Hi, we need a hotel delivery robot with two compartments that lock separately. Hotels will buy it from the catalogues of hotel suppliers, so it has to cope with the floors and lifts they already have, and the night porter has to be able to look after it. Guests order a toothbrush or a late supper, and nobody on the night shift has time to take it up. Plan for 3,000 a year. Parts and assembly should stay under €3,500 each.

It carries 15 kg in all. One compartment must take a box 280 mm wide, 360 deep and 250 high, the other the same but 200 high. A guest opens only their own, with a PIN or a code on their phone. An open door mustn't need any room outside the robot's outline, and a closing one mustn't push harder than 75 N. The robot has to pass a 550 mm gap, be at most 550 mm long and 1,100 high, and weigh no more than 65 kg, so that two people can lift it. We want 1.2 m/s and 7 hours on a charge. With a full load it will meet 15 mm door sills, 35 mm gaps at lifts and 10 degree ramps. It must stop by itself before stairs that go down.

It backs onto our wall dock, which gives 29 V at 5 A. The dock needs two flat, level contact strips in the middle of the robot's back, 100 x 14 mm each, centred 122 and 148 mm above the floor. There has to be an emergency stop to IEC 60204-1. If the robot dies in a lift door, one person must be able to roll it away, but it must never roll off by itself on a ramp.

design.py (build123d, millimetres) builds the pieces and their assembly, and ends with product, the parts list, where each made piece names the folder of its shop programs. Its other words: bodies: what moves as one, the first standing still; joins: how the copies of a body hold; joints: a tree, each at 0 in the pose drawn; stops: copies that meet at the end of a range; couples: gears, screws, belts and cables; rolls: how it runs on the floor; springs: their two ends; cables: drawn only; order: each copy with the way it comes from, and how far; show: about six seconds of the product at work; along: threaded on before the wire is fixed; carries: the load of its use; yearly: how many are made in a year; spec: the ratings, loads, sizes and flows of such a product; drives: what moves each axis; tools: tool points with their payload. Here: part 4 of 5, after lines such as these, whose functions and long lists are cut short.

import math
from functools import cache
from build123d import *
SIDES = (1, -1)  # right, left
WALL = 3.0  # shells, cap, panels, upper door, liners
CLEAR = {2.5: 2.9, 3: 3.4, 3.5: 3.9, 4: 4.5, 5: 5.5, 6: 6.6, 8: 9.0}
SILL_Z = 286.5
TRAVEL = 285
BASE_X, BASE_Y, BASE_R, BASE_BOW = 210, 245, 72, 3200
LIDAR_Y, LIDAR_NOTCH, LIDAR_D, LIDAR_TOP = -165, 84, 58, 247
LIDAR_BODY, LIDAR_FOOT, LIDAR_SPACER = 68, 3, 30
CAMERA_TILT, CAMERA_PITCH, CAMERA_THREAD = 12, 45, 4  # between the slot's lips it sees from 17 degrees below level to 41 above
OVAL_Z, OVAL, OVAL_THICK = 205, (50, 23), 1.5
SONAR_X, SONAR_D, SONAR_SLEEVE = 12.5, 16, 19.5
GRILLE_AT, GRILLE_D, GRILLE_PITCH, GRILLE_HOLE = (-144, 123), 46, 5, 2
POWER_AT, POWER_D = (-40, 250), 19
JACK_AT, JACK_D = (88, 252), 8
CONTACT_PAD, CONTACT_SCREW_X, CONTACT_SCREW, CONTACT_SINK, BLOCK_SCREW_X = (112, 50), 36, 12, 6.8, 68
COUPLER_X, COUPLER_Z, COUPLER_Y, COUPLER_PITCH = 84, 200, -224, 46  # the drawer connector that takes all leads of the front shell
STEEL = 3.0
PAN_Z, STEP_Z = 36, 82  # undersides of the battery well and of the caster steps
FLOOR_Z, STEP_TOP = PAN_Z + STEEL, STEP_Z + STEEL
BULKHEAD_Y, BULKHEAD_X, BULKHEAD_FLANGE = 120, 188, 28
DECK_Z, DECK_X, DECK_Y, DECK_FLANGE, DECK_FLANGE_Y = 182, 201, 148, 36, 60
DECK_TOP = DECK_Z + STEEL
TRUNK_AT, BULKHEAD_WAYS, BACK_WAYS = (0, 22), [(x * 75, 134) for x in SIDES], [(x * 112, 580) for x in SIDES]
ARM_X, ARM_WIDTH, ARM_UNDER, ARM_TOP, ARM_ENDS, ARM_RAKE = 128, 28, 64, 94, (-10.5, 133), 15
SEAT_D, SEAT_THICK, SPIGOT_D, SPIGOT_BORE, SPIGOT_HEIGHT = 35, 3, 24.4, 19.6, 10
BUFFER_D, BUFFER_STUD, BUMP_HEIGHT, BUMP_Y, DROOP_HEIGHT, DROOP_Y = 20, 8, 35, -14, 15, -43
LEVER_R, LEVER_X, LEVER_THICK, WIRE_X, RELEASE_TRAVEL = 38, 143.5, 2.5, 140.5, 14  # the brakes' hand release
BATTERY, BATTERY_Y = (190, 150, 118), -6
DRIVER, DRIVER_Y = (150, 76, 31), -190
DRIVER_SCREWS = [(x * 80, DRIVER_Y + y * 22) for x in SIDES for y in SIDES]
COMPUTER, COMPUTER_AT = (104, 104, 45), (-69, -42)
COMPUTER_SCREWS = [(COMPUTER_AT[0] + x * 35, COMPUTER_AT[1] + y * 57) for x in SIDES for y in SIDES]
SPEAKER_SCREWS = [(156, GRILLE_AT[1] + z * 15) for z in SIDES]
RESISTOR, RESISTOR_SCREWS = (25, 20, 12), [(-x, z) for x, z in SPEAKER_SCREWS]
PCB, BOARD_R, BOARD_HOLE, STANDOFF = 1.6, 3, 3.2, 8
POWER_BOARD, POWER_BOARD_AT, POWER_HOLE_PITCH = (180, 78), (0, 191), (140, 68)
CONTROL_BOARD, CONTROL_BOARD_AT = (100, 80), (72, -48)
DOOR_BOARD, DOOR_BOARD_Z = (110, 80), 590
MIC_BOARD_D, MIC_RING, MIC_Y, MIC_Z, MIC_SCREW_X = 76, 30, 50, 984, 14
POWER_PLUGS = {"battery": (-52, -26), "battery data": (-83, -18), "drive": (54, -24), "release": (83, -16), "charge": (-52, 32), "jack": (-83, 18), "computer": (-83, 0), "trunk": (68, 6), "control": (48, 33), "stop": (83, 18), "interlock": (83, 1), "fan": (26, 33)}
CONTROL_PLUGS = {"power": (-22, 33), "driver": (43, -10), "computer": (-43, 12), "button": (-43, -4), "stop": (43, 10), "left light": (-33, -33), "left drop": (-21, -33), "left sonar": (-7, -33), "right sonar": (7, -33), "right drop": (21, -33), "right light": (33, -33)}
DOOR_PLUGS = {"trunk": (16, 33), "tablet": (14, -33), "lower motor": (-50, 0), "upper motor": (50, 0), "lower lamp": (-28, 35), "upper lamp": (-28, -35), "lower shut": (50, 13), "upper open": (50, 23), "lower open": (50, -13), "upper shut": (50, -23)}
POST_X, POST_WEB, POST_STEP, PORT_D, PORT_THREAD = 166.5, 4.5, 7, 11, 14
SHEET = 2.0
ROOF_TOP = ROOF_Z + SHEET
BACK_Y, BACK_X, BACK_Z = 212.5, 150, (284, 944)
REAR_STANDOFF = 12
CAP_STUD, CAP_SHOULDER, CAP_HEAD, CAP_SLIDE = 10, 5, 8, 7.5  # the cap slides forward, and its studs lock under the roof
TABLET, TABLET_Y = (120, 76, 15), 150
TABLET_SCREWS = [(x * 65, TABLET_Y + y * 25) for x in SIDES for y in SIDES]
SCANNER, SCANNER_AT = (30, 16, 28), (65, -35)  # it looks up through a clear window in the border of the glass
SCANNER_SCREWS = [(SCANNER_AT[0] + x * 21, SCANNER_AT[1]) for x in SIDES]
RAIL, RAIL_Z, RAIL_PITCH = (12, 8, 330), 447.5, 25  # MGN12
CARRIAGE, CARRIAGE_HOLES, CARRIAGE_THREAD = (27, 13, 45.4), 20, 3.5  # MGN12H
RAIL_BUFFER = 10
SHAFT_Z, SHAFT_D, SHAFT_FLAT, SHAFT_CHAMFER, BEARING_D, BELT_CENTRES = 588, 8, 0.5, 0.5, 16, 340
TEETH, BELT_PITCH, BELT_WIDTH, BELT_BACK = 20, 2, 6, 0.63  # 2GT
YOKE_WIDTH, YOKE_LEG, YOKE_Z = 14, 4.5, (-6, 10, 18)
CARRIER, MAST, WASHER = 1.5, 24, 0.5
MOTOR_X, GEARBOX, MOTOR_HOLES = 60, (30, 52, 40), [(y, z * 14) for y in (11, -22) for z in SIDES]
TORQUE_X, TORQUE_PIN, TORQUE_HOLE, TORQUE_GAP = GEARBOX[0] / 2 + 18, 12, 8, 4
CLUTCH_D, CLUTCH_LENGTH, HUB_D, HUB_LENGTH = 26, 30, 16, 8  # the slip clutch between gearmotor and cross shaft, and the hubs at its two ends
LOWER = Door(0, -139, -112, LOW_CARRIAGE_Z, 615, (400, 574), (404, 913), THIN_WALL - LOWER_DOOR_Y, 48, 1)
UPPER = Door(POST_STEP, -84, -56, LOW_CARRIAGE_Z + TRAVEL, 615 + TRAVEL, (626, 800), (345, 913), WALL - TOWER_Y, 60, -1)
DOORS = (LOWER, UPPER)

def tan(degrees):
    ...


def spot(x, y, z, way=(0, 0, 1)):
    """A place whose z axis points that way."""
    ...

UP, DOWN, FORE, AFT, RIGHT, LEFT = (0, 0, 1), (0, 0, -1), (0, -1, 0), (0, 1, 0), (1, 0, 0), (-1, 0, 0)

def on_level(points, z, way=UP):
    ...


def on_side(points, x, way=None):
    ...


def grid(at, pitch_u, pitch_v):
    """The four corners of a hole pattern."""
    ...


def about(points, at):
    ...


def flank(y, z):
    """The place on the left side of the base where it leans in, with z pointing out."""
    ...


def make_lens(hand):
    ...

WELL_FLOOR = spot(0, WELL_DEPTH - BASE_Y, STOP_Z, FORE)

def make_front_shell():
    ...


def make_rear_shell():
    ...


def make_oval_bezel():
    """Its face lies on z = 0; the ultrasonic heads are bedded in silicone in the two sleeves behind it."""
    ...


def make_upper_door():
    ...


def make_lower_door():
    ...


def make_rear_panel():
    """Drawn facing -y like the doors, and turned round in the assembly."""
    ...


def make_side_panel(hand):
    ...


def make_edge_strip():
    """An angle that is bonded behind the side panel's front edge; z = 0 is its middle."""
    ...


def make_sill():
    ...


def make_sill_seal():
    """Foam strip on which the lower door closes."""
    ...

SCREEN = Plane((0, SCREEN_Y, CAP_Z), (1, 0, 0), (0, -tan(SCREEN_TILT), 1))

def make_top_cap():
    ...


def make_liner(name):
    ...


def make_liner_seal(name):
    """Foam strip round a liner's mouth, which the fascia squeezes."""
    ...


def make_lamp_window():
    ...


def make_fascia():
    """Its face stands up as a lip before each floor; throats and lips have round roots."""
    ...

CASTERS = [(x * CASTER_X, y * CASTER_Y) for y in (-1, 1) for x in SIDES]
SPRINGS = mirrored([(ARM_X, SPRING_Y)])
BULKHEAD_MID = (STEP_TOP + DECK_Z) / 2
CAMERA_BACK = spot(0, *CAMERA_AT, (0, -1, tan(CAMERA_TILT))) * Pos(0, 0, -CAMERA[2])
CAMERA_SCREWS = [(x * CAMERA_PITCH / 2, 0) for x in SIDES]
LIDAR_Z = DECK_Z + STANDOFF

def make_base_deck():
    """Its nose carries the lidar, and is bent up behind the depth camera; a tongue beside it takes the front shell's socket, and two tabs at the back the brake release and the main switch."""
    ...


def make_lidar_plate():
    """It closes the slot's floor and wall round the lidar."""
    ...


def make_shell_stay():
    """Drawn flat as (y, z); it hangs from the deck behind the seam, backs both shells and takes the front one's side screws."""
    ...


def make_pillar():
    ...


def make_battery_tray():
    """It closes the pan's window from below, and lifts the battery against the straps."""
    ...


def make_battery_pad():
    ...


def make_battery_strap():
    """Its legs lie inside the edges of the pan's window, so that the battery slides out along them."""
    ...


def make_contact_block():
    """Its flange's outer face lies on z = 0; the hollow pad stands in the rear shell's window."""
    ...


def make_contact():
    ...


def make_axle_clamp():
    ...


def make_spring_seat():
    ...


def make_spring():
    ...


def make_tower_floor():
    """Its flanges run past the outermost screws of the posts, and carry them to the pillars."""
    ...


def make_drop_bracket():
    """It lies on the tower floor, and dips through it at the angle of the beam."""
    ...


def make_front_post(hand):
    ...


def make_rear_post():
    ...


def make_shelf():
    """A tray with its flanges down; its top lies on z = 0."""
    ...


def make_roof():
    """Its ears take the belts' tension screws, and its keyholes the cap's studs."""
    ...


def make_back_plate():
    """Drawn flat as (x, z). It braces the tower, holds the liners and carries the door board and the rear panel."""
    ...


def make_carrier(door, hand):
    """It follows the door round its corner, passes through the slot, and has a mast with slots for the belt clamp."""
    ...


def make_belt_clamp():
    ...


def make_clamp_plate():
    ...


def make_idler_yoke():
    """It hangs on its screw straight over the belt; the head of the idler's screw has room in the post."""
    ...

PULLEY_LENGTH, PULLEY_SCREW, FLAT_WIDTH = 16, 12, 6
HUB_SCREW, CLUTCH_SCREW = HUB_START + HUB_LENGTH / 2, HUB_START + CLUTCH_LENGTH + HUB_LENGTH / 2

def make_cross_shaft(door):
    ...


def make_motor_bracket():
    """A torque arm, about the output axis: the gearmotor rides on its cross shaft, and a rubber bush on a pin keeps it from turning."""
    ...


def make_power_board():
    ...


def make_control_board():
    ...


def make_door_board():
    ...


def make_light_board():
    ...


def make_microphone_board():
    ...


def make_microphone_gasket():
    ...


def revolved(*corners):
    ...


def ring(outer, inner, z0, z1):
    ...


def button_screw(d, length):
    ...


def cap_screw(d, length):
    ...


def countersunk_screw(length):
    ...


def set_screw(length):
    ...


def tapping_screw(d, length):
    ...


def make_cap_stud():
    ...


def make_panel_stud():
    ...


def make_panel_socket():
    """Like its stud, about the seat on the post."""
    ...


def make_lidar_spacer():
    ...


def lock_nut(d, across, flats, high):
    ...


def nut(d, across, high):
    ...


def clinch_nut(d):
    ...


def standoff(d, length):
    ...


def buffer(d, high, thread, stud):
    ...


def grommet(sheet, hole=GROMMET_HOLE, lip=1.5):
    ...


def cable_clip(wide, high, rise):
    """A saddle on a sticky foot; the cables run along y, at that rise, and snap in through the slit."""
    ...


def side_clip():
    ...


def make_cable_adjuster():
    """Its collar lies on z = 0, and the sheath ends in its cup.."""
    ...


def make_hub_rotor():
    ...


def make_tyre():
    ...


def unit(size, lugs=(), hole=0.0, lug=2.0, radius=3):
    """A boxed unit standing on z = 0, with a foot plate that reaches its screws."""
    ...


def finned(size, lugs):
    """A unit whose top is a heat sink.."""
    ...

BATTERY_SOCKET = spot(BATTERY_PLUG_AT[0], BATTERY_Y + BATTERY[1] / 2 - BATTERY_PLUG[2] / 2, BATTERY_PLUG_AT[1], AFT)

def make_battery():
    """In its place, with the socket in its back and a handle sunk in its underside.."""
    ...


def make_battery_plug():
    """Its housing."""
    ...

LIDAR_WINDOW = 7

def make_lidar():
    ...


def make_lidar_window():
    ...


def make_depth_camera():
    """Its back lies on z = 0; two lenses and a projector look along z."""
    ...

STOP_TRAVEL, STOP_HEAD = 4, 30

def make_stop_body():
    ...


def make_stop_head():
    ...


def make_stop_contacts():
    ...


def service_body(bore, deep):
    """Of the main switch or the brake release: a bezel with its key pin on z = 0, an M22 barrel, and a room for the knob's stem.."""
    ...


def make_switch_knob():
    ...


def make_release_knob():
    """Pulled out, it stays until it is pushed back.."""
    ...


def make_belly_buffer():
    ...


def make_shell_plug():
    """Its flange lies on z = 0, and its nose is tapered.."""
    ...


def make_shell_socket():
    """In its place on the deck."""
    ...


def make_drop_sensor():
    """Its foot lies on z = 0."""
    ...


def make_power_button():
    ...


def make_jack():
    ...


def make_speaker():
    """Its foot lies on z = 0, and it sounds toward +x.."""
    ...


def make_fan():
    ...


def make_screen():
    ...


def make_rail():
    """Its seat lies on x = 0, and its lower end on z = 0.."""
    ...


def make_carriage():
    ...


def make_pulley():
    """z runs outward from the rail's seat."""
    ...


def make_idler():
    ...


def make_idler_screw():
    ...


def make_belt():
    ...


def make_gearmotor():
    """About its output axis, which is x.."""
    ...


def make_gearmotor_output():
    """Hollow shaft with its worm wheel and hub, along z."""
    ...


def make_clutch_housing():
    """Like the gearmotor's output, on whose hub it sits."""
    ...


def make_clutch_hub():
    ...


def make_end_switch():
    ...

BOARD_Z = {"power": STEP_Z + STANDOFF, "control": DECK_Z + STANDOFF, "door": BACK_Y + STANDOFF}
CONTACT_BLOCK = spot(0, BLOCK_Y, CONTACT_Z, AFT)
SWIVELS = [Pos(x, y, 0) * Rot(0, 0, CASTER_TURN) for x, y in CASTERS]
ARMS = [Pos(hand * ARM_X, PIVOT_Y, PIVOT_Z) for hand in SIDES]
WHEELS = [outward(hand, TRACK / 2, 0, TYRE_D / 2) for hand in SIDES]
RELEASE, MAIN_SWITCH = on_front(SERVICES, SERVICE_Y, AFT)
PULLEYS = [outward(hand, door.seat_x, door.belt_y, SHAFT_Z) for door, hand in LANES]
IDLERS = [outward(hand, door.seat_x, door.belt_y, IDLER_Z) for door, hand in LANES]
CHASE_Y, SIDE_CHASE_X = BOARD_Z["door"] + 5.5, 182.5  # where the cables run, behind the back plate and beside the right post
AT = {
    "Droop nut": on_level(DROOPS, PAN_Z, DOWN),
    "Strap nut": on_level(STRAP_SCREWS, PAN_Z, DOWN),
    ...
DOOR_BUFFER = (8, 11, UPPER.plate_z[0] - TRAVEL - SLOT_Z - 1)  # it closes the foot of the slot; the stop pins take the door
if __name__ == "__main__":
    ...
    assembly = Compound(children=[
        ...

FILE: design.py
        *[p * make_cable_adjuster() for p in AT["Cable adjuster"]],  # Cable adjuster
        *[p * make_hub_rotor() for p in AT["Hub motor rotor"]],  # Hub motor rotor
        *[p * make_tyre() for p in AT["Tyre"]],  # Tyre
        *[p * make_axle_clamp() for p in AT["Axle clamp"]],  # Axle clamp
        *[p * button_screw(6, 20) for p in AT["Axle bolt"]],  # Axle bolt
        *[p * make_spring_seat() for p in AT["Spring seat"]],  # Spring seat
        *[p * button_screw(6, 10) for p in AT["Seat screw"]],  # Seat screw
        *[p * clinch_nut(6) for p in AT["Seat nut"]],  # Seat nut
        *[p * buffer(BUFFER_D, BUMP_HEIGHT, 6, BUFFER_STUD) for p in AT["Bump buffer"]],  # Bump buffer
        *[p * clinch_nut(6) for p in AT["Bump nut"]],  # Bump nut
        *[p * buffer(BUFFER_D, DROOP_HEIGHT, 6, BUFFER_STUD) for p in AT["Droop buffer"]],  # Droop buffer
        *[p * make_spring() for p in AT["Suspension spring"]],  # Suspension spring
        Pos(0, BATTERY_Y, PAN_Z - STEEL) * make_battery_tray(),  # Battery tray-1
        *[p * button_screw(5, 8) for p in AT["Tray screw"]],  # Tray screw
        Pos(0, BATTERY_Y, PAN_Z) * make_battery_pad(),  # Battery pad-1
        Location() * make_battery(),  # Battery-1
        BATTERY_SOCKET * make_battery_plug(),  # Battery plug-1
        *[p * make_battery_strap() for p in AT["Battery strap"]],  # Battery strap
        *[p * button_screw(5, 8) for p in AT["Strap screw"]],  # Strap screw
        *[p * clinch_nut(6) for p in AT["Belly nut"]],  # Belly nut
        *[p * make_belly_buffer() for p in AT["Belly buffer"]],  # Belly buffer
        MAIN_SWITCH * service_body(12.1, 3.05),  # Main switch-1
        MAIN_SWITCH * make_switch_knob(),  # Main switch knob-1
        *[p * nut(22, 26, 4) for p in AT["Main switch nut"]],  # Main switch nut
        RELEASE * service_body(12.1, RELEASE_TRAVEL + 8),  # Brake release-1
        RELEASE * make_release_knob(),  # Brake release knob-1
        *[p * nut(22, 26, 4) for p in AT["Brake release nut"]],  # Brake release nut
        Pos(0, DRIVER_Y, STEP_TOP) * finned(DRIVER, about(DRIVER_SCREWS, (0, DRIVER_Y))),  # Servo driver-1
        *[p * button_screw(3, 6) for p in AT["Driver screw"]],  # Driver screw
        *[p * make_drop_bracket() for p in AT["Drop bracket"]],  # Drop bracket
        *[p * button_screw(3, 5) for p in AT["Drop bracket screw"]],  # Drop bracket screw
        *[p * make_drop_sensor() for p in AT["Drop sensor"]],  # Drop sensor
        *[p * button_screw(3, 5) for p in AT["Drop sensor screw"]],  # Drop sensor screw
        Pos(*POWER_BOARD_AT, BOARD_Z["power"]) * make_power_board(),  # Power board-1
        *[p * button_screw(3, 6) for p in AT["Power board screw"]],  # Power board screw
        spot(0, BULKHEAD_Y + STEEL, BULKHEAD_MID, AFT) * make_fan(),  # Fan-1
        *[p * button_screw(3, 20) for p in AT["Fan screw"]],  # Fan screw
        spot(SPEAKER_SCREWS[0][0], -BULKHEAD_Y - STEEL, GRILLE_AT[1], FORE) * make_speaker(),  # Speaker-1
        *[p * button_screw(3, 6) for p in AT["Speaker screw"]],  # Speaker screw
        spot(RESISTOR_SCREWS[0][0], -BULKHEAD_Y - STEEL, GRILLE_AT[1], FORE) * unit(RESISTOR, about(RESISTOR_SCREWS, (RESISTOR_SCREWS[0][0], GRILLE_AT[1])), CLEAR[3], 3.0),  # Brake resistor-1
        *[p * button_screw(3, 6) for p in AT["Resistor screw"]],  # Resistor screw
        Location() * make_base_deck(),  # Base deck-1
        *[p * button_screw(6, 12) for p in AT["Deck bolt"]],  # Deck bolt
        *[p * button_screw(5, 8) for p in AT["Wing screw"]],  # Wing screw
        *[p * standoff(3, STANDOFF) for p in AT["Deck standoff"]],  # Deck standoff
        *[p * make_shell_stay() for p in AT["Shell stay"]],  # Shell stay
        *[p * button_screw(4, 8) for p in AT["Stay screw"]],  # Stay screw
        *[p * side_clip() for p in AT["Deck clip"]],  # Deck clip
        Location() * make_shell_socket(),  # Shell socket-1
        *[p * button_screw(3, 6) for p in AT["Socket screw"]],  # Socket screw
        *[p * make_pillar() for p in AT["Pillar"]],  # Pillar
        *[p * button_screw(8, 14) for p in AT["Pillar bolt"]],  # Pillar bolt
        Pos(*COMPUTER_AT, DECK_TOP) * finned(COMPUTER, about(COMPUTER_SCREWS, COMPUTER_AT)),  # Navigation computer-1
        *[p * button_screw(3, 6) for p in AT["Computer screw"]],  # Computer screw
        Pos(*CONTROL_BOARD_AT, BOARD_Z["control"]) * make_control_board(),  # Control board-1
        *[p * button_screw(3, 6) for p in AT["Control board screw"]],  # Control board screw
        Pos(0, LIDAR_Y, LIDAR_Z) * make_lidar(),  # Lidar-1
        Pos(0, LIDAR_Y, LIDAR_TOP - LIDAR_WINDOW) * make_lidar_window(),  # Lidar window-1
        *[p * make_lidar_spacer() for p in AT["Lidar spacer"]],  # Lidar spacer
        Location() * make_lidar_plate(),  # Lidar plate-1
        *[p * button_screw(3, 8) for p in AT["Lidar screw"]],  # Lidar screw
        CAMERA_BACK * make_depth_camera(),  # Depth camera-1
        *[p * button_screw(3, 6) for p in AT["Camera screw"]],  # Camera screw
        Location() * make_front_shell(),  # Front shell-1
        Location() * make_lens(1),  # Right lens-1
        Location() * make_lens(-1),  # Left lens-1
        spot(0, -BASE_Y, OVAL_Z, FORE) * make_oval_bezel(),  # Oval bezel-1
        *[p * revolved((0, -14), (SONAR_D / 2, -14), (SONAR_D / 2, 0), (0, 0)) for p in AT["Ultrasonic head"]],  # Ultrasonic head
        WELL_FLOOR * make_stop_body(),  # Stop button body-1
        WELL_FLOOR * make_stop_head(),  # Stop button head-1
        WELL_FLOOR * make_stop_contacts(),  # Stop contacts-1
        flank(*POWER_AT) * make_power_button(),  # Power button-1
        flank(*POWER_AT) * Pos(0, 0, -WALL - 3) * nut(POWER_D, 21, 3),  # Power button nut-1
        *[p * make_light_board() for p in AT["Light board"]],  # Light board
        *[p * tapping_screw(2.9, 9.5) for p in AT["Light screw"]],  # Light screw
        spot(COUPLER_X, COUPLER_Y, COUPLER_Z, AFT) * make_shell_plug(),  # Shell plug-1
        *[p * tapping_screw(2.9, 9.5) for p in AT["Plug screw"]],  # Plug screw
        *[p * side_clip() for p in AT["Shell clip"]],  # Shell clip
        Location() * make_rear_shell(),  # Rear shell-1
        flank(*JACK_AT) * make_jack(),  # Service jack-1
        flank(*JACK_AT) * Pos(0, 0, -WALL - 4) * nut(JACK_D, 13, 4),  # Jack nut-1
        CONTACT_BLOCK * make_contact_block(),  # Contact block-1
        *[p * make_contact() for p in AT["Charging contact"]],  # Charging contact
        *[p * countersunk_screw(CONTACT_SCREW) for p in AT["Contact screw"]],  # Contact screw
        *[p * lock_nut(3, 5.5, 2.4, 4) for p in AT["Contact nut"]],  # Contact nut
        *[p * tapping_screw(2.9, 9.5) for p in AT["Block screw"]],  # Block screw
        *[p * button_screw(4, 10) for p in AT["Shell screw"]],  # Shell screw
        *[p * button_screw(3, 6) for p in AT["Side screw"]],  # Side screw
        Location() * make_tower_floor(),  # Tower floor-1
        *[p * button_screw(8, 14) for p in AT["Tower bolt"]],  # Tower bolt
        Location() * make_front_post(1),  # Right front post-1
        Location() * make_front_post(-1),  # Left front post-1
        *[p * make_rear_post() for p in AT["Rear post"]],  # Rear post
        *[p * button_screw(5, 14) for p in AT["Foot screw"]],  # Foot screw
        *[p * make_shelf() for p in AT["Shelf"]],  # Shelf
        *[p * clinch_nut(4) for p in AT["Shelf nut"]],  # Shelf nut
        *[p * clinch_nut(4) for p in AT["Shelf side nut"]],  # Shelf side nut
        *[p * button_screw(4, 10) for p in AT["Shelf screw"]],  # Shelf screw
        *[p * button_screw(4, 16) for p in AT["Long shelf screw"]],  # Long shelf screw
        Location() * make_roof(),  # Roof-1
        *[p * button_screw(5, 14) for p in AT["Roof screw"]],  # Roof screw
        *[p * clinch_nut(3) for p in AT["Roof nut"]],  # Roof nut
        *[p * clinch_nut(3) for p in AT["Roof flange nut"]],  # Roof flange nut
        *[p * standoff(3, TORQUE_PIN) for p in AT["Torque pin"]],  # Torque pin
        *[p * grommet(SHEET, TORQUE_HOLE, 0.7) for p in AT["Torque bush"]],  # Torque bush
        *[p * make_motor_bracket() for p in AT["Motor bracket"]],  # Motor bracket
        *[p * make_gearmotor() for p in AT["Gearmotor"]],  # Gearmotor
        *[p * make_gearmotor_output() for p in AT["Gearmotor output"]],  # Gearmotor output
        *[p * button_screw(4, 8) for p in AT["Motor screw"]],  # Motor screw
        *[p * set_screw(4) for p in AT["Hub set screw"]],  # Hub set screw
        *[p * make_clutch_housing() for p in AT["Slip clutch housing"]],  # Slip clutch housing
        *[p * make_clutch_hub() for p in AT["Slip clutch hub"]],  # Slip clutch hub
        *[p * set_screw(4) for p in AT["Clutch set screw"]],  # Clutch set screw
        Pos(0, LOWER.belt_y, SHAFT_Z) * make_cross_shaft(LOWER),  # Lower cross shaft-1
        Pos(0, UPPER.belt_y, SHAFT_Z) * make_cross_shaft(UPPER),  # Upper cross shaft-1
        *[p * revolved((5.35, -4), (BEARING_D / 2, -4), (BEARING_D / 2, 0), (9, 0), (9, 1), (5.35, 1)) for p in AT["Bearing outer ring"]],  # Bearing outer ring
        *[p * ring(10.6, SHAFT_D, -4, 1) for p in AT["Bearing inner ring"]],  # Bearing inner ring
        *[p * make_pulley() for p in AT["Pulley"]],  # Pulley
        *[p * set_screw(4) for p in AT["Pulley set screw"]],  # Pulley set screw
        *[p * make_idler() for p in AT["Idler"]],  # Idler
        *[p * make_idler_screw() for p in AT["Idler screw"]],  # Idler screw
        *[p * make_idler_yoke() for p in AT["Idler yoke"]],  # Idler yoke
        *[p * button_screw(4, 20) for p in AT["Tension screw"]],  # Tension screw
        *[p * make_belt() for p in AT["Belt"]],  # Belt
        *[p * make_rail() for p in AT["Rail"]],  # Rail
        *[p * make_carriage() for p in AT["Carriage"]],  # Carriage
        *[p * cap_screw(3, 8) for p in AT["Rail screw"]],  # Rail screw
        *[p * buffer(RAIL_BUFFER, RAIL_BUFFER, 4, POST_WEB) for p in AT["Rail buffer"]],  # Rail buffer
        *[p * make_belt_clamp() for p in AT["Belt clamp"]],  # Belt clamp
        *[p * make_clamp_plate() for p in AT["Clamp plate"]],  # Clamp plate
        *[p * cap_screw(2.5, 8) for p in AT["Clamp screw"]],  # Clamp screw
        *[p * make_end_switch() for p in AT["End switch"]],  # End switch
        *[p * cap_screw(3, 12) for p in AT["End switch screw"]],  # End switch screw
        *[p * side_clip() for p in AT["Post clip"]],  # Post clip
        Location() * make_fascia(),  # Fascia-1
        *[p * button_screw(4, 8) for p in AT["Fascia screw"]],  # Fascia screw
        *[p * button_screw(3, 8) for p in AT["Fascia top screw"]],  # Fascia top screw
        *[p * unit(DOOR_BUFFER, radius=1) for p in AT["Door buffer"]],  # Door buffer
        Location() * make_sill(),  # Sill-1
        Pos(0, 0, SILL_Z) * make_sill_seal(),  # Sill seal-1
        *[p * tapping_screw(3.5, 13) for p in AT["Sill screw"]],  # Sill screw
        Location() * make_lower_door(),  # Lower door-1
        Location() * make_carrier(LOWER, 1),  # Lower right carrier-1
        Location() * make_carrier(LOWER, -1),  # Lower left carrier-1
        Location() * make_upper_door(),  # Upper door-1
        Location() * make_carrier(UPPER, 1),  # Upper right carrier-1
        Location() * make_carrier(UPPER, -1),  # Upper left carrier-1
        *[p * ring(4, 3, -4, 0) for p in AT["Door insert"]],  # Door insert
        *[p * button_screw(3, 6) for p in AT["Door screw"]],  # Door screw
        *[p * ring(7, 3.2, 0, WASHER) for p in AT["Carriage washer"]],  # Carriage washer
        *[p * button_screw(3, 5) for p in AT["Carriage screw"]],  # Carriage screw
        *[p * button_screw(3, 8) for p in AT["Clamp bolt"]],  # Clamp bolt
        Location() * make_side_panel(1),  # Right side panel-1
        Location() * make_side_panel(-1),  # Left side panel-1
        *[p * make_edge_strip() for p in AT["Edge strip"]],  # Edge strip
        *[p * make_panel_stud() for p in AT["Panel stud"]],  # Panel stud
        *[p * make_panel_socket() for p in AT["Panel socket"]],  # Panel socket
        Location() * make_liner("lower"),  # Lower liner-1
        Location() * make_liner("upper"),  # Upper liner-1
        Location() * make_liner_seal("lower"),  # Lower liner seal-1
        Location() * make_liner_seal("upper"),  # Upper liner seal-1
        *[p * make_lamp_window() for p in AT["Lamp window"]],  # Lamp window
        *[p * tapping_screw(2.9, 9.5) for p in AT["Lamp screw"]],  # Lamp screw
        spot(0, BACK_Y, 0, FORE) * make_back_plate(),  # Back plate-1
        *[p * standoff(4, REAR_STANDOFF) for p in AT["Panel standoff"]],  # Panel standoff
        *[p * standoff(3, STANDOFF) for p in AT["Door board standoff"]],  # Door board standoff
        *[p * grommet(SHEET) for p in AT["Back grommet"]],  # Back grommet
        *[p * cable_clip(11, 6.5, CHASE_Y - BACK_Y - SHEET) for p in AT["Back clip"]],  # Back clip
        *[p * button_screw(4, 8) for p in AT["Back screw"]],  # Back screw
        *[p * tapping_screw(3.5, 9.5) for p in AT["Liner screw"]],  # Liner screw
        spot(0, BOARD_Z["door"], DOOR_BOARD_Z, AFT) * make_door_board(),  # Door board-1
        *[p * button_screw(3, 6) for p in AT["Door board screw"]],  # Door board screw
        Pos(0, TABLET_Y, ROOF_TOP) * unit(TABLET, about(TABLET_SCREWS, (0, TABLET_Y)), CLEAR[3]),  # Screen computer-1
        Pos(*SCANNER_AT, ROOF_TOP) * unit(SCANNER, about(SCANNER_SCREWS, SCANNER_AT), CLEAR[3]),  # Code scanner-1
        *[p * button_screw(3, 6) for p in AT["Roof unit screw"]],  # Roof unit screw
        Location() * make_top_cap(),  # Top cap-1
        Pos(0, MIC_Y, MIC_Z) * make_microphone_gasket(),  # Microphone gasket-1
        spot(0, MIC_Y, MIC_Z, DOWN) * make_microphone_board(),  # Microphone board-1
        *[p * tapping_screw(2.9, 9.5) for p in AT["Microphone screw"]],  # Microphone screw
        *[p * unit((45, 12, 1), radius=1) for p in AT["Aerial"]],  # Aerial
        *[p * tapping_screw(3.5, 13) for p in AT["Cap screw"]],  # Cap screw
        *[p * make_cap_stud() for p in AT["Cap stud"]],  # Cap stud

        SCREEN.location * make_screen(),  # Touch screen-1
        Rot(0, 0, 180) * make_rear_panel(),  # Rear panel-1
        *[p * button_screw(4, 8) for p in AT["Rear screw"]],  # Rear screw
    ])


# ---------------------------------------------------------------- the product

WHITE, BLUE, BLACK_COAT = "white paint", "#0a4a88 paint", "black paint"
MADE = {
    ("ABS", WHITE): ["Top cap", "Sill", "Edge strip"],
    ("PC-ABS", WHITE): ["Front shell", "Rear shell"],
    ("ABS", BLUE): ["Upper door", "Lower door", "Right side panel", "Left side panel", "Rear panel"],
    ("ABS", "white plastic"): ["Fascia"],
    ("ABS", "light grey plastic"): ["Upper liner", "Lower liner"],
    ("ABS", "#c4c5c9 plastic"): ["Oval bezel"],
    ("PC", "#d6d7da plastic"): ["Right lens", "Left lens"],
    ("acrylic", "white plastic"): ["Lamp window"],
    ("PA6-GF30", "black plastic"): ["Spring seat"],
    ("PA6-GF30 V0", "black plastic"): ["Contact block"],
    ("structural steel S355", BLACK_COAT): ["Chassis pan", "Bulkhead"],  # the cold-forming grade S355MC to EN 10149-2
    ("mild steel S235", BLACK_COAT): ["Base deck", "Tower floor", "Lower right carrier", "Lower left carrier", "Upper right carrier", "Upper left carrier"],
    ("mild steel S235", "zinc steel"): ["Shell stay", "Pillar", "Axle clamp", "Battery tray", "Cable stop"],
    ("steel DC01", "zinc steel"): ["Battery strap", "Motor bracket", "Clamp plate", "Drop bracket"],
    ("aluminium 5052-H32", "aluminium"): ["Shelf", "Roof", "Back plate"],
    ("aluminium 5052-H32", "light grey paint"): ["Lidar plate"],
    ("aluminium 6063-T6", "black anodised aluminium"): ["Right front post", "Left front post", "Rear post"],
    ("aluminium 6063-T6", "aluminium"): ["Idler yoke"],
    ("aluminium 6061-T6", "aluminium"): ["Swing arm", "Pivot fork", "Caster arm"],
    ("free-cutting steel 11SMnPb30", "zinc steel"): ["Pivot pin"],
    ("stainless steel 303", "stainless steel"): ["Lower cross shaft", "Upper cross shaft"],
    ("sintered steel", "blackened steel"): ["Belt clamp"],
    ("spring steel", "blackened steel"): ["Suspension spring"],
    ("brass C260", "nickel"): ["Charging contact"],
    ("foam", "black foam"): ["Battery pad", "Microphone gasket"],
    ("foam", "white foam"): ["Sill seal"],
    ("FR4", "green plastic"): ["Power board", "Control board", "Door board", "Microphone board", "Light board"],
}
STANDARD = {  # machine screws, set screws and studs are bought with a locking patch
    "CLINCH M3": ["Roof nut", "Roof flange nut"],
    "CLINCH M4": ["Shelf nut", "Shelf side nut"],
    "CLINCH M5": ["Strap nut", "Tray nut"],
    "CLINCH M6": ["Droop nut", "Caster nut", "Bulkhead nut", "Bump nut", "Seat nut", "Fork nut", "Belly nut"],
    "STANDOFF M3x8": ["Pan standoff", "Deck standoff", "Door board standoff"],
    "STANDOFF M3x12": ["Torque pin"],
    "STANDOFF M4x12": ["Panel standoff"],
    "ISO2338 4x8": ["Fork dowel"],
    "INSERT M3x4": ["Door insert"],
    "ISO10511 M3": ["Contact nut"],
    "ISO4035 M8x1": ["Jack nut"],
    "ISO7089 M3": ["Carriage washer"],
    "ISO4026 M3x4": ["Hub set screw", "Clutch set screw", "Pulley set screw"],
    "ISO4762 M2.5x8": ["Clamp screw"],
    "ISO4762 M3x8": ["Rail screw"],
    "ISO4762 M3x12": ["End switch screw"],
    "ISO10642 M3x12": ["Contact screw"],
    "ISO7380 M3x5": ["Drop sensor screw", "Drop bracket screw", "Carriage screw"],
    "ISO7380 M3x6": ["Power board screw", "Control board screw", "Door board screw", "Side screw", "Door screw", "Roof unit screw", "Driver screw", "Speaker screw", "Resistor screw", "Computer screw", "Camera screw", "Socket screw"],
    "ISO7380 M3x8": ["Lidar screw", "Clamp bolt", "Fascia top screw"],
    "ISO7380 M3x20": ["Fan screw"],
    "ISO7380 M4x8": ["Motor screw", "Fascia screw", "Back screw", "Rear screw", "Stay screw"],
    "ISO7380 M4x10": ["Shell screw", "Shelf screw"],
    "ISO7380 M4x16": ["Long shelf screw"],
    "ISO7380 M4x20": ["Tension screw"],
    "ISO7380 M5x8": ["Strap screw", "Tray screw", "Wing screw"],
    "ISO7380 M5x12": ["Cable stop screw"],
    "ISO7380 M5x14": ["Foot screw", "Roof screw"],
    "ISO7380 M6x10": ["Caster bolt", "Seat screw"],
    "ISO7380 M6x12": ["Bulkhead bolt", "Deck bolt", "Front caster bolt"],
    "ISO7380 M6x16": ["Fork bolt"],
    "ISO7380 M6x20": ["Axle bolt"],
    "ISO7380 M6x25": ["Caster arm bolt"],
    "ISO7380 M8x14": ["Pillar bolt", "Tower bolt"],
    "TAPPING 2.9x9.5": ["Light screw", "Lamp screw", "Microphone screw", "Block screw", "Plug screw"],
    "TAPPING 3.5x9.5": ["Liner screw"],
    "TAPPING 3.5x13": ["Sill screw", "Cap screw"],
    "DIN6799 8": ["Pivot clip"],
    "JACK 5.5x2.1": ["Service jack"],
}
PITCH = {3: 0.5, 3.5: -1.6, 4: 0.7, 5: 0.8, 6: 1, 19: 1, 22: 1}  # negative: it forms its own thread


def threads(male, d, places, length):
    return [{"male": male, "d": d, "pitch": PITCH[d], "from": list(p.position), "to": list((p * Pos(0, 0, -length)).position)} for p in places]


def bought(name, material, finish, grams, tapped=()):
    return {"bought": name, "material": material, "finish": finish, "grams": grams, **({"threads": tapped} if tapped else {})}


ORIGIN = [Location()]
HUB_MOTOR = "hub servo motor 5.5 inch 24 V 150 W with spring-applied brake 6 N m 10 W, hand release lever, 1024 line encoder and tyre"
CASTER = "twin wheel swivel castor 63 mm, 400 N, plate with holes 6.6 on 45 x 45"
GEARMOTOR = "self-locking worm gear motor 24 V 15 W, 30:1, 180 rpm, 0.25 N m, hollow shaft 8, with 3.3 V Hall encoder"
GUIDE = "linear guide MGN12H, rail 330"
STOP_BUTTON = "emergency stop push button 22 mm, latching, head 30"
LIDAR = "lidar 12 V 3 W, 270 degrees, 20 m"
BEARING = "flanged ball bearing F688-2RS 8 x 16 x 5"
CLUTCH = "friction slip clutch 26 x 38, set to 0.35 N m, bores 8 and 16"
ISOLATOR = "main switch 22 mm, rotary, 32 V 40 A"
PULL_KNOB = "pull knob 22 mm for two Bowden cables, 14 mm stroke, with a detent at each end and an opening contact 24 V 3 A"
DRAWER = "drawer connector, blind-mating, floating, 20 way, 3 A"
UNITS = {
    "Hub motor axle": bought(HUB_MOTOR, "steel", "steel", 1400),
    "Hub motor brake": bought(HUB_MOTOR, "steel", "steel", 290),
    "Hub brake lever": bought(HUB_MOTOR, "steel", "zinc steel", 15),
    "Hub motor rotor": bought(HUB_MOTOR, "aluminium", "black paint", 1100),
    "Tyre": bought(HUB_MOTOR, "rubber", "black rubber", 300),
    "Caster plate": bought(CASTER, "steel", "zinc steel", 140),
    "Caster fork": bought(CASTER, "PA6", "white plastic", 110),
    "Caster wheels": bought(CASTER, "PA6", "grey plastic", 130),
    "Pivot bush": bought("flanged plain bush 10 x 12 x 10, polymer", "acetal (POM)", "dark grey plastic", 1),
    "Bump buffer": bought("rubber buffer 20 x 35 with M6 stud", "rubber", "black rubber", 19, threads(True, 6, ORIGIN, BUFFER_STUD)),
    "Droop buffer": bought("rubber buffer 20 x 15 with M6 stud", "rubber", "black rubber", 11, threads(True, 6, ORIGIN, BUFFER_STUD)),
    "Belly buffer": bought("stepped rubber buffer 28 x 17 with M6 stud", "rubber", "black rubber", 12, threads(True, 6, ORIGIN, BUFFER_STUD)),
    "Cable adjuster": bought("Bowden cable adjuster M5 for a 4 mm sheath", "brass", "nickel", 4, threads(True, 5, ORIGIN, 6)),
    "Rail buffer": bought("stop pin 10 x 10, steel with a polyurethane sleeve, M4 stud", "steel", "black rubber", 4, threads(True, 4, ORIGIN, POST_WEB)),
    "Door buffer": bought("self-adhesive rubber buffer block 8 x 11 x 15", "rubber", "black rubber", 2),
    "Panel stud": bought("panel fastener ball stud 5.4, M4", "steel", "zinc steel", 2.5, threads(True, 4, ORIGIN, POST_WEB)),
    "Panel socket": bought("rubber socket for a 5.4 ball stud, for an 8 mm hole", "rubber", "black rubber", 0.4),
    "Lower liner seal": bought("self-adhesive closed-cell EPDM foam strip 3 x 3, 1130 long", "foam", "grey foam", 2),
    "Upper liner seal": bought("self-adhesive closed-cell EPDM foam strip 3 x 3, 1290 long", "foam", "grey foam", 2),
    "Torque bush": bought("rubber grommet 8 x 4 for 2 mm sheet", "rubber", "black rubber", 0.4),
    "Lidar spacer": bought("hexagon spacer M3 x 30, male and female", "brass", "nickel", 6, threads(True, 3, ORIGIN, 8) + threads(False, 3, [Pos(0, 0, LIDAR_SPACER)], 8)),
    "Back clip": bought("self-adhesive cable clip 11 x 6.5", "PA6", "white plastic", 1),
    **{name: bought("self-adhesive cable clip 7.5 x 3.2", "PA6", "white plastic", 0.5) for name in ("Post clip", "Deck clip", "Shell clip")},
    "Cap stud": bought("thread-forming shoulder screw for plastics 3.5 x 10, shoulder 5 x 2.2", "steel", "zinc steel", 1.7, threads(True, 3.5, ORIGIN, CAP_STUD)),
    "Base grommet": bought("rubber grommet 28 x 24 for 3 mm sheet", "rubber", "black rubber", 2),
    "Small grommet": bought("rubber grommet 9 x 5 for 3 mm sheet", "rubber", "black rubber", 0.5),
    "Back grommet": bought("rubber grommet 28 x 24 for 2 mm sheet", "rubber", "black rubber", 2),
    "Battery": bought("lithium iron phosphate battery 25.6 V 20 Ah 512 Wh with 40 A fuse, thermistor and protection board with CAN gauge", "ABS", "blue plastic", 5000),
    "Battery plug": bought("cable plug XT60 with signal pins", "PA6", "yellow plastic", 6),
    "Main switch": bought(ISOLATOR, "PA6", "black plastic", 54, threads(True, 22, ORIGIN, 12)),
    "Main switch knob": bought(ISOLATOR, "PA6", "black plastic", 6),
    "Brake release": bought(PULL_KNOB, "zinc", "black paint", 70, threads(True, 22, ORIGIN, 12)),
    "Brake release knob": bought(PULL_KNOB, "steel", "yellow plastic", 22),
    **{name: bought("panel nut M22x1", "brass", "nickel", 6, threads(False, 22, [Pos(0, 0, 4)], 4)) for name in ("Main switch nut", "Brake release nut")},
    "Shell plug": bought(DRAWER, "PBT-GF30", "black plastic", 12),
    "Shell socket": bought(DRAWER, "PBT-GF30", "black plastic", 22),
    "Servo driver": bought("dual hub servo driver 24 V, 2 x 15 A, 30 A peak, CAN, with quick-stop input, two brake outputs and brake chopper", "aluminium", "black anodised aluminium", 430),
    "Brake resistor": bought("brake resistor 5 ohm 100 W, flat, for chassis mounting", "aluminium", "black plastic", 30),
    "Navigation computer": bought("fanless navigation computer 12 V 15 W with Wi-Fi and amplifier", "aluminium", "black anodised aluminium", 700),
    "Drop sensor": bought("time-of-flight distance sensor, 2 degree beam, 2 m, 100 Hz, switching output, 3.3 V 0.3 W", "ABS", "black plastic", 6),
    "Fan": bought("fan 60 x 15, 12 V 1.5 W", "PBT-GF30", "black plastic", 35),
    "Speaker": bought("boxed speaker 4 ohm 5 W", "ABS", "black plastic", 70),
    "Lidar": bought(LIDAR, "ABS", "light grey plastic", 210),
    "Lidar window": bought(LIDAR, "PC", "black plastic", 20),
    "Ultrasonic head": bought("ultrasonic sensor head 16 mm, 40 kHz, 5 V 0.1 W, RS485", "aluminium", "#c4c5c9 paint", 6),
    "Stop button body": bought(STOP_BUTTON, "PA6", "light grey plastic", 12, threads(True, 22, ORIGIN, 15)),
    "Stop button head": bought(STOP_BUTTON, "PA6", "#d81e34 plastic", 8),
    "Stop contacts": bought("switch contact block, 2 NC, 24 V 3 A, with M22 collar", "PA6", "black plastic", 30, threads(False, 22, [Pos(0, 0, -WALL)], 13)),
    "Power button": bought("push button switch 19 mm, 24 V 2 A", "stainless steel", "stainless steel", 18, threads(True, 19, ORIGIN, 12)),
    "Power button nut": bought("panel nut M19x1", "brass", "nickel", 3, threads(False, 19, [Pos(0, 0, 3)], 3)),
    "Gearmotor": bought(GEARMOTOR, "zinc", "zinc steel", 300, threads(False, 4, on_side(MOTOR_HOLES, GEARBOX[0] / 2), 8)),
    "Gearmotor output": bought(GEARMOTOR, "steel", "steel", 50),
    "Slip clutch housing": bought(CLUTCH, "aluminium", "aluminium", 22, threads(False, 3, [spot(0, CLUTCH_D / 2, -HUB_SCREW, AFT)], (CLUTCH_D - HUB_D) / 2)),
    "Slip clutch hub": bought(CLUTCH, "steel", "steel", 38, threads(False, 3, [spot(0, HUB_D / 2, -CLUTCH_SCREW, AFT)], 4)),
    "Bearing outer ring": bought(BEARING, "steel", "steel", 3),
    "Bearing inner ring": bought(BEARING, "steel", "steel", 1.5),
    "Pulley": bought("toothed pulley 2GT, 20 teeth, bore 8", "aluminium", "aluminium", 5, threads(False, 3, [spot(0, 8, 1 + PULLEY_SCREW, AFT)], 4)),
    "Idler": bought("toothed idler pulley 2GT, 20 teeth, with ball bearings, bore 5", "aluminium", "aluminium", 5),
    "Idler screw": bought("shoulder screw 5 x 10, M4", "steel", "blackened steel", 4, threads(True, 4, ORIGIN, YOKE_LEG)),
    "Belt": bought("toothed belt 2GT-6, open length 718", "rubber", "black rubber", 7),
    "Rail": bought(GUIDE, "steel", "steel", 215),
    "Carriage": bought(GUIDE, "steel", "steel", 54, threads(False, 3, on_side(grid((0, 0), CARRIAGE_HOLES, CARRIAGE_HOLES), CARRIAGE[1]), CARRIAGE_THREAD)),
    "End switch": bought("inductive proximity sensor 12 V, NPN, 2 mm", "PBT-GF30", "black plastic", 12),
    "Screen computer": bought("screen computer 12 V 6 W with 4G, Wi-Fi and lift radio", "aluminium", "aluminium", 190),
    "Depth camera": bought("depth camera, 87 x 58 degrees, USB, 5 V 2 W", "aluminium", "light grey paint", 30, threads(False, 3, on_level(CAMERA_SCREWS, 0, DOWN), CAMERA_THREAD)),
    "Code scanner": bought("code scanner camera, USB, 5 V 1 W", "ABS", "black plastic", 25),
    "Aerial": bought("self-adhesive film aerial 45 x 12", "PET", "black plastic", 2),
    "Touch screen": bought("touch screen 10.1 inch, 12 V 4 W, on cover glass with foam tape and a clear window for the scanner", "glass", "black plastic", 480),
}
pieces = {
    **{name: {"folder": name.lower().replace(" ", "_"), "material": material, "finish": finish} for (material, finish), names in MADE.items() for name in names},
    **{name: {"bought": size} for size, names in STANDARD.items() for name in names},
    **UNITS,
}
HANDS, LEVELS = ("right", "left"), ("lower", "upper")
CORNERS = ("front right", "front left", "rear right", "rear left")


def copies(name, part=0, of=1):
    """The copies of a piece; or one of several equal shares of them."""
    count = len(AT.get(name, ORIGIN)) // of
    return [f"{name}-{part * count + k + 1}" for k in range(count)]


def shares(names, part, of):
    return [copy for name in names for copy in copies(name, part, of)]


def place(copy):
    name, _, number = copy.rpartition("-")
    return AT[name][int(number) - 1]


def axis(where):
    return [round(v, 4) for v in where.z_axis.direction]


bodies = {"frame": ["Chassis pan-1"], "stop button": ["Stop button head-1"]}
joints = [{"name": "stop button", "type": "slide", "on": "frame", "moves": "stop button", "at": list(WELL_FLOOR.position), "axis": AFT, "range": [0, STOP_TRAVEL], "holds_by": ["Stop button body-1", "Stop button head-1"]}]
stops, couples, drives, springs = [], [], [], []


def hinge(name, on, where, about, **more):
    joints.append({"name": name, "type": "hinge", "on": on, "moves": name, "at": list(where.position), "axis": about, **more})


bodies["main switch"], bodies["brake release"] = ["Main switch knob-1"], ["Brake release knob-1"]
hinge("main switch", "frame", MAIN_SWITCH, AFT, range=[0, 90], holds_by=["Main switch-1", "Main switch knob-1"])
joints.append({"name": "brake release", "type": "slide", "on": "frame", "moves": "brake release", "at": list(RELEASE.position), "axis": AFT, "range": [0, RELEASE_TRAVEL], "holds_by": ["Brake release-1", "Brake release knob-1"]})

SWING = (-8.7, 10.1)  # 15 mm down and 17 up at the wheel; the foot and the crest of a 10 degree ramp ask 6.7 degrees
for k, hand in enumerate(HANDS):
    arm, wheel, lever = f"{hand} arm", f"{hand} wheel", f"{hand} brake lever"
    bodies[arm] = shares(["Swing arm", "Pivot bush", "Hub motor axle", "Hub motor brake", "Axle clamp", "Axle bolt", "Caster arm", "Caster arm bolt", "Front caster bolt", "Cable stop", "Cable stop screw", "Cable adjuster"], k, 2)
    bodies[arm] += shares(["Spring seat", "Seat screw", "Bump buffer", "Caster plate"], k, 4)
    bodies[lever] = copies("Hub brake lever", k, 2)
    bodies[wheel] = shares(["Hub motor rotor", "Tyre"], k, 2)
    hinge(arm, "frame", ARMS[k], RIGHT, range=SWING)
    hinge(wheel, arm, WHEELS[k], RIGHT)
    hinge(lever, arm, WHEELS[k], RIGHT, range=[-math.degrees(RELEASE_TRAVEL / LEVER_R), 0])
    couples.append({"follows": lever, "drive": "brake release", "ratio": -math.degrees(1 / LEVER_R), "cable": True})
    stops += [{"joint": arm, "at": SWING[0], "between": [f"Swing arm-{k + 1}", f"Droop buffer-{k + 1}"]}, {"joint": arm, "at": SWING[1], "between": [f"Bump buffer-{k + 1}", f"Bump buffer-{k + 3}"]}]
    springs.append({"copy": f"Suspension spring-{k + 1}", "from": [arm, [*SPRINGS[k], ARM_TOP + SEAT_THICK]], "to": ["frame", [*SPRINGS[k], DECK_Z - SEAT_THICK]]})
    drives.append({"joint": wheel, "by": shares(["Hub motor axle", "Hub motor rotor"], k, 2), "rated": 5, "peak": 9.5, "speed": 1230, "brake": True})

for k, corner in enumerate(CORNERS):
    bodies[f"{corner} swivel"], bodies[f"{corner} caster"] = [f"Caster fork-{k + 1}"], [f"Caster wheels-{k + 1}"]
    hinge(f"{corner} swivel", f"{HANDS[k]} arm" if "front" in corner else "frame", SWIVELS[k] * Pos(0, 0, STEP_Z - 16), UP)
    hinge(f"{corner} caster", f"{corner} swivel", AT["Caster wheels"][k], axis(AT["Caster wheels"][k]))

for k, (storey, door) in enumerate(zip(LEVELS, DOORS)):
    name, shaft, title = f"{storey} door", f"{storey} shaft", storey.title()
    bodies[name] = [f"{title} door-1", f"{title} right carrier-1", f"{title} left carrier-1", *shares(["Carriage", "Belt clamp", "Clamp plate", "Clamp screw", "Door insert", "Door screw", "Carriage washer", "Carriage screw", "Clamp bolt"], k, 2)]
    # The clutch turns as one up to 55 N on the door, and then slips, with or without power: a hand pushes the upper door down with 37 N, and lifts either with 73 at most
    bodies[shaft] = [f"{title} cross shaft-1", *shares(["Gearmotor output", "Hub set screw", "Slip clutch housing", "Slip clutch hub", "Clutch set screw", "Bearing inner ring", "Pulley", "Pulley set screw"], k, 2)]
    joints.append({"name": name, "type": "slide", "on": "frame", "moves": name, "at": [door.carrier_x, door.rail_y, door.carriage_z], "axis": [0, 0, door.way], "range": [0, TRAVEL]})
    hinge(shaft, "frame", PULLEYS[2 * k], RIGHT)
    couples.append({"follows": shaft, "drive": name, "ratio": -door.way * 360 / (TEETH * BELT_PITCH), "between": [f"Pulley-{2 * k + 1}", f"Belt clamp-{2 * k + 1}"], "belt": f"Belt-{2 * k + 1}"})
    # Its worm is the gearmotor's brake, and holds the door up to the clutch's torque: 44 % efficient, it can't be driven back
    drives.append({"joint": name, "by": shares(["Gearmotor", "Gearmotor output"], k, 2), "rated": 39, "peak": 47, "speed": 120, "brake": True})
    for lane, hand in enumerate(HANDS, 2 * k + 1):
        idler = f"{storey} {hand} idler"
        bodies[idler] = [f"Idler-{lane}"]
        hinge(idler, "frame", IDLERS[lane - 1], RIGHT)
        couples.append({"follows": idler, "drive": shaft, "between": [f"Pulley-{lane}", f"Idler-{lane}"], "belt": f"Belt-{lane}"})
stops += [
    {"joint": "lower door", "at": 0, "between": ["Carriage-1", "Rail buffer-2"]},
    {"joint": "lower door", "at": TRAVEL, "between": ["Carriage-1", "Rail buffer-1"]},
    {"joint": "upper door", "at": 0, "between": ["Carriage-3", "Rail buffer-5"]},
    {"joint": "upper door", "at": TRAVEL, "between": ["Carriage-3", "Rail buffer-6"]},
]


def joined(how, name, *hosts):
    """Each copy with its host; the hosts share the copies in order."""
    return [[copy, host, how] for k, host in enumerate(hosts) for copy in copies(name, k, len(hosts))]


joins = [
    *[j for name in ("Droop nut", "Strap nut", "Tray nut", "Caster nut", "Fork nut", "Belly nut", "Pan standoff") for j in joined("press", name, "Chassis pan-1")],
    *joined("press", "Bulkhead nut", *copies("Bulkhead") * 2),
    *[j for name in ("Bump nut", "Seat nut", "Deck standoff") for j in joined("press", name, "Base deck-1")],
    *[j for name in ("Shelf nut", "Shelf side nut") for j in joined("press", name, *copies("Shelf"))],
    *joined("press", "Torque pin", "Shelf-2"),
    *joined("press", "Torque bush", *copies("Torque pin")),
    *joined("press", "Fork dowel", *copies("Pivot fork")),
    *[j for name in ("Roof nut", "Roof flange nut") for j in joined("press", name, "Roof-1")],
    *[j for name in ("Panel standoff", "Door board standoff") for j in joined("press", name, "Back plate-1")],
    *joined("press", "Pivot bush", *copies("Swing arm")),
    *joined("press", "Door insert", "Lower door-1", "Upper door-1"),  # melted in with a hot tip
    *joined("press", "Bearing outer ring", *["Right front post-1", "Left front post-1"] * 2),
    *joined("press", "Battery plug", "Battery-1"),  # plugged in by hand, and held by its sprung contacts
    *joined("press", "Panel socket", "Right side panel-1", "Left side panel-1"),
    *joined("snap", "Panel socket", *copies("Panel stud")),
    *joined("snap", "Torque bush", *copies("Motor bracket")),
    *joined("snap", "Pivot clip", *copies("Pivot pin")),
    *joined("snap", "Base grommet", "Bulkhead-1", "Bulkhead-1", "Bulkhead-2", "Bulkhead-2", "Base deck-1", "Tower floor-1"),
    *joined("snap", "Small grommet", "Bulkhead-2"),
    *joined("snap", "Back grommet", "Back plate-1"),
    *[j for name in ("Right lens", "Left lens", "Oval bezel") for j in joined("glue", name, "Front shell-1")],
    *joined("glue", "Ultrasonic head", "Oval bezel-1"),
    *joined("glue", "Edge strip", "Right side panel-1", "Left side panel-1"),
    *joined("glue", "Lamp window", "Lower liner-1", "Upper liner-1"),
    # From here on they stick by their own adhesive film or tape
    *joined("glue", "Door buffer", "Fascia-1"),
    *joined("glue", "Post clip", "Right front post-1"),
    *joined("glue", "Deck clip", "Base deck-1"),
    *joined("glue", "Shell clip", "Front shell-1"),
    *[[f"{storey.title()} liner seal-1", f"{storey.title()} liner-1", "glue"] for storey in LEVELS],
    *joined("glue", "Back clip", "Back plate-1"),
    *joined("glue", "Sill seal", "Sill-1"),
    *joined("glue", "Battery pad", "Battery tray-1"),
    *joined("glue", "Microphone gasket", "Microphone board-1"),
    *[j for name in ("Aerial", "Touch screen") for j in joined("glue", name, "Top cap-1")],
]


def put(names, way=None, travel=0):
    """A step; a piece's name stands for all its copies."""
    names = [names] if isinstance(names, str) else names
    step = {"put": [c for n in names for c in ([n] if n[0] == "@" or n[-1].isdigit() else copies(n))]}
    return {**step, "from": way, "travel": travel} if way else step


def fit(names, travel=40, back=False):
    """Steps that put copies in along their own axes, those that point the same way together."""
    ways = {}
    for copy in put(names)["put"]:
        ways.setdefault(tuple(-v if back else v for v in axis(place(copy))), []).append(copy)
    return [put(some, way, travel) for way, some in ways.items()]


def group(name, first, *steps):
    return {"group": name, "steps": [put(first), *[s for step in steps for s in (step if isinstance(step, list) else [step])]]}


def along(where, way=1):
    return [way * v for v in axis(where)]


def wheel_steps(k):
    own = lambda *names: shares(names, k, 2)
    name, (seat, *screws) = HANDS[k], shares(["Spring seat", "Seat screw", "Bump buffer"], k, 4)
    return [
        group(f"{name} arm", own("Swing arm"), fit(own("Pivot bush"), 15), put(own("Caster arm"), UP, 40), fit(own("Caster arm bolt")),
              put(own("Hub motor axle", "Hub motor brake", "Hub brake lever", "Hub motor rotor", "Tyre"), (SIDES[k], 0, 0), 60), put(own("Axle clamp"), DOWN, 80), fit(own("Axle bolt"), 80),
              put(own("Cable stop"), AFT, 60), fit(own("Cable stop screw", "Cable adjuster"), 60), put(seat, UP, 80), fit(screws, 80)),
        group(f"{name} suspension", own("Pivot fork"), fit(own("Fork dowel")), put(f"@{name} arm", UP, 150), fit(own("Pivot pin"), 100), put(own("Pivot clip"), UP, 100)),
        put(f"@{name} suspension", UP, 200),
    ]


def post_steps(k, hand):
    post, out = f"{HANDS[k].title()} front post-1", (hand, 0, 0)
    lanes = (k, k + 2)
    bearings = [put(shares(["Bearing outer ring", "Bearing inner ring"], lane, 4), out, 30) for lane in lanes]
    rails = [put(shares(["Rail", "Carriage"], lane, 4), out, 30) for lane in lanes]
    buffers = [copy for lane in lanes for copy in copies("Rail buffer", lane, 4)]
    screws = [{**put(copies("Rail screw", lane, 4), out, 40), "aside": {f"Carriage-{lane + 1}": [0, 0, 2 * RAIL_PITCH * door.way]}} for lane, door in zip(lanes, DOORS)]
    return group(f"{HANDS[k]} post", post, bearings, rails, screws, fit(buffers))


def drive_steps(k, door):
    steps = [put(f"{LEVELS[k].title()} cross shaft-1", RIGHT, 420), {"put": copies("Clutch set screw", k, 2), "path": [[0, 0, -40], [0, 380, 0]]}]
    for lane, hand in enumerate(SIDES, 2 * k):
        out, own = (hand, 0, 0), lambda name: copies(name, lane, 4)
        steps += [put(own("Pulley"), out, 40), *fit(own("Pulley set screw"), 15),
                  group(f"idler {lane + 1}", own("Idler yoke"), put(own("Idler"), (-hand, 0, 0), 30), fit(own("Idler screw"))), put(f"@idler {lane + 1}", out, 40), *fit(own("Tension screw")),
                  {"put": own("Belt"), "in_place": "wound"}, put(own("Belt clamp"), out, 40), put(own("Clamp plate"), out, 40), *fit(own("Clamp screw"), 15)]
    return steps


def door_steps(k):
    own, title = (lambda *names: shares(names, k, 2)), LEVELS[k].title()
    return [group(f"{LEVELS[k]} door", f"{title} door-1", fit(own("Door insert"), 80), put([f"{title} right carrier-1", f"{title} left carrier-1"], AFT, 100), fit(own("Door screw"), 200)),
            put(f"@{LEVELS[k]} door", FORE, 220), *fit(own("Carriage washer")), *fit(own("Carriage screw", "Clamp bolt"))]


def caster_steps(k):
    bolts, drop = (copies("Front caster bolt", k, 2), 12.3) if k < 2 else (copies("Caster bolt", k - 2, 2), 11)
    outside = [Vector(place(bolt).position.X - CASTERS[k][0], place(bolt).position.Y - CASTERS[k][1]).normalized() * 45 for bolt in bolts]
    return [put(shares(["Caster plate", "Caster fork", "Caster wheels"], k, 4), DOWN, 100), *[{"put": [bolt], "path": [[0, 0, -drop], list(way), [0, 0, -60]]} for bolt, way in zip(bolts, outside)]]


order = [
    put("Chassis pan"), *fit(["Droop nut", "Fork nut", "Strap nut", "Tray nut", "Caster nut", "Belly nut"], 60), *fit("Pan standoff", 60, back=True),
    *fit("Droop buffer", 160), *wheel_steps(0), *wheel_steps(1), *fit("Fork bolt", 160),
    *[step for k, more in enumerate(([], ["Small grommet"])) for step in (
        group(f"bulkhead {k + 1}", copies("Bulkhead", k, 2), fit(shares(["Bulkhead nut"], k, 4) + shares(["Bulkhead nut"], k + 2, 4), 15), fit(copies("Base grommet", k, 3) + more, 40)),
        put(f"@bulkhead {k + 1}", UP, 120))],
    *fit("Bulkhead bolt", 60), *[step for k in range(4) for step in caster_steps(k)], *fit("Belly buffer", 60),
    put("Battery strap", UP, 160), *fit("Strap screw", 160),
    put("Servo driver", UP, 120), *fit("Driver screw", 120),
    put("Fan", AFT, 130), *fit("Fan screw", 130), put(["Speaker", "Brake resistor"], FORE, 130), *fit(["Speaker screw", "Resistor screw"], 130),
    put("Power board", UP, 120), *fit("Power board screw", 120), put("Suspension spring", UP, 120),
    group("deck", "Base deck", fit(["Bump nut", "Seat nut", "Deck clip"]), fit("Deck standoff", back=True), fit("Base grommet-5"), put("Depth camera", along(CAMERA_BACK), 40), fit("Camera screw"),
          put("Shell socket", UP, 40), fit("Socket screw"), put(["Main switch", "Main switch knob"], AFT, 60), put(["Brake release", "Brake release knob"], AFT, 60), fit(["Main switch nut", "Brake release nut"]),
          put("Shell stay-1", RIGHT, 20), put("Shell stay-2", LEFT, 20), fit("Stay screw", 20), put("Pillar", UP, 60), fit("Pillar bolt", 140),
          fit(copies("Spring seat", 1, 2), 140), fit(shares(["Seat screw", "Bump buffer"], 1, 2), 140)),
    put("@deck", UP, 160), *fit("Deck bolt", 100), *fit("Wing screw"),
    put("Navigation computer", UP, 100), *fit("Computer screw", 100), put("Control board", UP, 100), *fit("Control board screw", 100),
    put(["Lidar", "Lidar window"], UP, 100), *fit("Lidar spacer", 100), put("Lidar plate", UP, 100), *fit("Lidar screw", 100),
    *[post_steps(k, hand) for k, hand in enumerate(SIDES)],
    group("roof", "Roof", fit(["Roof nut", "Roof flange nut"])),
    group("lower shelf", "Shelf-1", fit(shares(["Shelf nut", "Shelf side nut"], 0, 2), 20)),
    *[group(f"{LEVELS[k]} motor", copies("Motor bracket", k, 2), put(shares(["Gearmotor", "Gearmotor output"], k, 2), (-door.way, 0, 0), 60), fit(shares(["Motor screw", "Torque bush"], k, 2)),
            put(shares(["Slip clutch housing", "Slip clutch hub"], k, 2), (-door.way, 0, 0), 30), fit(copies("Hub set screw", k, 2))) for k, door in enumerate(DOORS)],
    group("upper shelf", "Shelf-2", fit(shares(["Shelf nut", "Shelf side nut"], 1, 2), 20), fit("Torque pin", back=True), put("@lower motor", DOWN, 80), put("@upper motor", DOWN, 80)),
    *[group(f"{hand} drop sensor", copies("Drop bracket", k, 2), fit(copies("Drop sensor", k, 2)), fit(copies("Drop sensor screw", k, 2))) for k, hand in enumerate(HANDS)],
    group("tower", "Tower floor", fit("Base grommet-6"), [put(f"@{hand} drop sensor", UP, 40) for hand in HANDS], fit("Drop bracket screw"), put("@right post", UP, 40), put("@left post", UP, 40), put("Rear post", UP, 40), fit("Foot screw"),
          put("@upper shelf", AFT, 450), fit(shares(["Shelf screw", "Long shelf screw"], 1, 2)), put("@roof", UP, 40), fit("Roof screw"),
          *[drive_steps(k, door) for k, door in enumerate(DOORS)], fit("End switch"), fit("End switch screw"), fit(["Post clip", "Panel stud"])),
    put("@tower", UP, 60), *fit("Tower bolt"), put("@lower shelf", AFT, 460), *fit(shares(["Shelf screw", "Long shelf screw"], 0, 2)),
    group("fascia", "Fascia", put("Door buffer", UP, 700)), put("@fascia", FORE, 120), *fit(["Fascia screw", "Fascia top screw"]),
    group("sill", "Sill", put("Sill seal", UP, 20)), put("@sill", FORE, 100), *fit("Sill screw"),
    *door_steps(0), *door_steps(1),
    *[step for k, storey in enumerate(LEVELS) for step in (
        group(f"{storey} liner", f"{storey.title()} liner", put(f"{storey.title()} liner seal", FORE, 20), put(f"Lamp window-{k + 1}", AFT, 20), put(f"Light board-{k + 3}", AFT, 20), fit(copies("Lamp screw", k, 2))),
        put(f"@{storey} liner", AFT, 440))],
    group("back", "Back plate", fit(["Panel standoff", "Door board standoff"], back=True), fit(["Back grommet", "Back clip"]), put("Door board", AFT, 30), fit("Door board screw")),
    put("@back", AFT, 60), *fit(["Back screw", "Liner screw"]),
    *[step for k, hand in enumerate(SIDES) for step in (
        group(f"{HANDS[k]} side", f"{HANDS[k].title()} side panel", put(f"Edge strip-{k + 1}", FORE, 40), fit(copies("Panel socket", k, 2), back=True)), put(f"@{HANDS[k]} side", (hand, 0, 0), 60))],
    put(["Screen computer", "Code scanner"], UP, 60), *fit("Roof unit screw", 60),
    group("microphones", "Microphone board", put("Microphone gasket", UP, 20)),
    group("cap", "Top cap", put("@microphones", DOWN, 90), fit(["Microphone screw", "Cap stud"], 90), put("Aerial", DOWN, 60), put("Touch screen", UP, 40)),
    {**put("@cap"), "path": [[0, CAP_SLIDE, 0], [0, 0, 100]]}, *fit("Cap screw"),
    put("Rear panel", AFT, 100), *fit("Rear screw"),
    group("oval", "Oval bezel", fit("Ultrasonic head", 30, back=True)),
    group("front", "Front shell", put(["Right lens", "Left lens"], FORE, 70), put("@oval", FORE, 30), put(["Stop button body", "Stop button head"], FORE, 50), put("Stop contacts", AFT, 260),
          put(copies("Light board", 0, 2), AFT, 260), fit("Light screw", 260), put("Shell plug", AFT, 260), fit("Plug screw", 260), put("Shell clip-1", AFT, 260), put("Shell clip-2", DOWN, 200),
          put("Power button", along(flank(*POWER_AT)), 40), put("Power button nut", along(flank(*POWER_AT), -1), 30)),
    put("@front", FORE, 280), *fit("Side screw"),
    put("Battery", DOWN, 160), group("tray", "Battery tray", put("Battery pad", UP, 40)), put("@tray", DOWN, 60), *fit("Tray screw"),
    {**put("Battery plug"), "path": [[0, 14, 0], [-160, 0, 0]]},
    group("contacts", "Contact block", fit("Charging contact"), fit("Contact screw"), fit("Contact nut")),
    group("rear", "Rear shell", put("@contacts", FORE, 260), fit("Block screw", 260), put("Service jack", along(flank(*JACK_AT)), 30), put("Jack nut", along(flank(*JACK_AT), -1), 20)),
    put("@rear", AFT, 260), *fit("Shell screw", 220),
]


# ---------------------------------------------------------------- harness


def cable(d, colour, *corners, round_as=0):
    """A cable along these corners, (x, y, z) on the frame or (x, y, z, body), with round bends; a wire's are those of its sheath."""
    points = [Vector(c[:3]) for c in corners]
    ways = [(b - a).normalized() for a, b in zip(points, points[1:])]
    through = []
    for corner, point, before, after in zip(corners, points, ways[:1] + ways, ways + ways[-1:]):
        reach = 3.3 * (round_as or d) * tan(before.get_angle(after) / 2)
        for at, way in ((point - before * reach, before), (point + after * reach, after))[: 2 if reach > 0.1 else 1]:
            through.append([corner[3] if len(corner) > 3 else "frame", [round(v, 1) for v in at], [round(v, 3) for v in way]])
    return {"d": d, "finish": f"{colour} rubber", "through": through}


def from_power(plug, z, shift=0.0):
    """Up out of a plug on the power board, to height z."""
    x, y = (a + b for a, b in zip(POWER_BOARD_AT, POWER_PLUGS[plug]))
    return [(x + shift, y, BOARD_Z["power"] + PCB + PLUG_HEIGHT), (x + shift, y, z)]


def from_control(plug, z):
    x, y = (a + b for a, b in zip(CONTROL_BOARD_AT, CONTROL_PLUGS[plug]))
    return [(x, y, BOARD_Z["control"] + PCB + PLUG_HEIGHT), (x, y, z)]


def from_door_board(plug, lead):
    """Out of a plug at the door board's edge, along the back plate."""
    u, v = DOOR_PLUGS[plug]
    out = Vector(math.copysign(1, u), 0, 0) if abs(u) > 40 else Vector(0, 0, -math.copysign(1, v))
    return [tuple(Vector(u, CHASE_Y, DOOR_BOARD_Z - v) + out * length) for length in (4, 4 + lead)]


def up_the_trunk(dx, dy, x):
    """From under the tower floor, through it and under the lower shelf, to the foot of the back plate."""
    return [(TRUNK_AT[0] + dx, TRUNK_AT[1] + dy, 290), (x, 150, 275), (x, CHASE_Y, 275)]


def to_end_switch(plug, dx, dz, y, *last):
    """Through the back plate, across between the compartments and along the right side panel."""
    x, z = BACK_WAYS[0][0] + dx, BACK_WAYS[0][1] + dz
    return cable(2.5, "grey", *from_door_board(plug, 10), (x - 20, CHASE_Y, z), (x, CHASE_Y, z), (x, y, z), (SIDE_CHASE_X, y, z), (SIDE_CHASE_X, y, last[0][2]), *last)
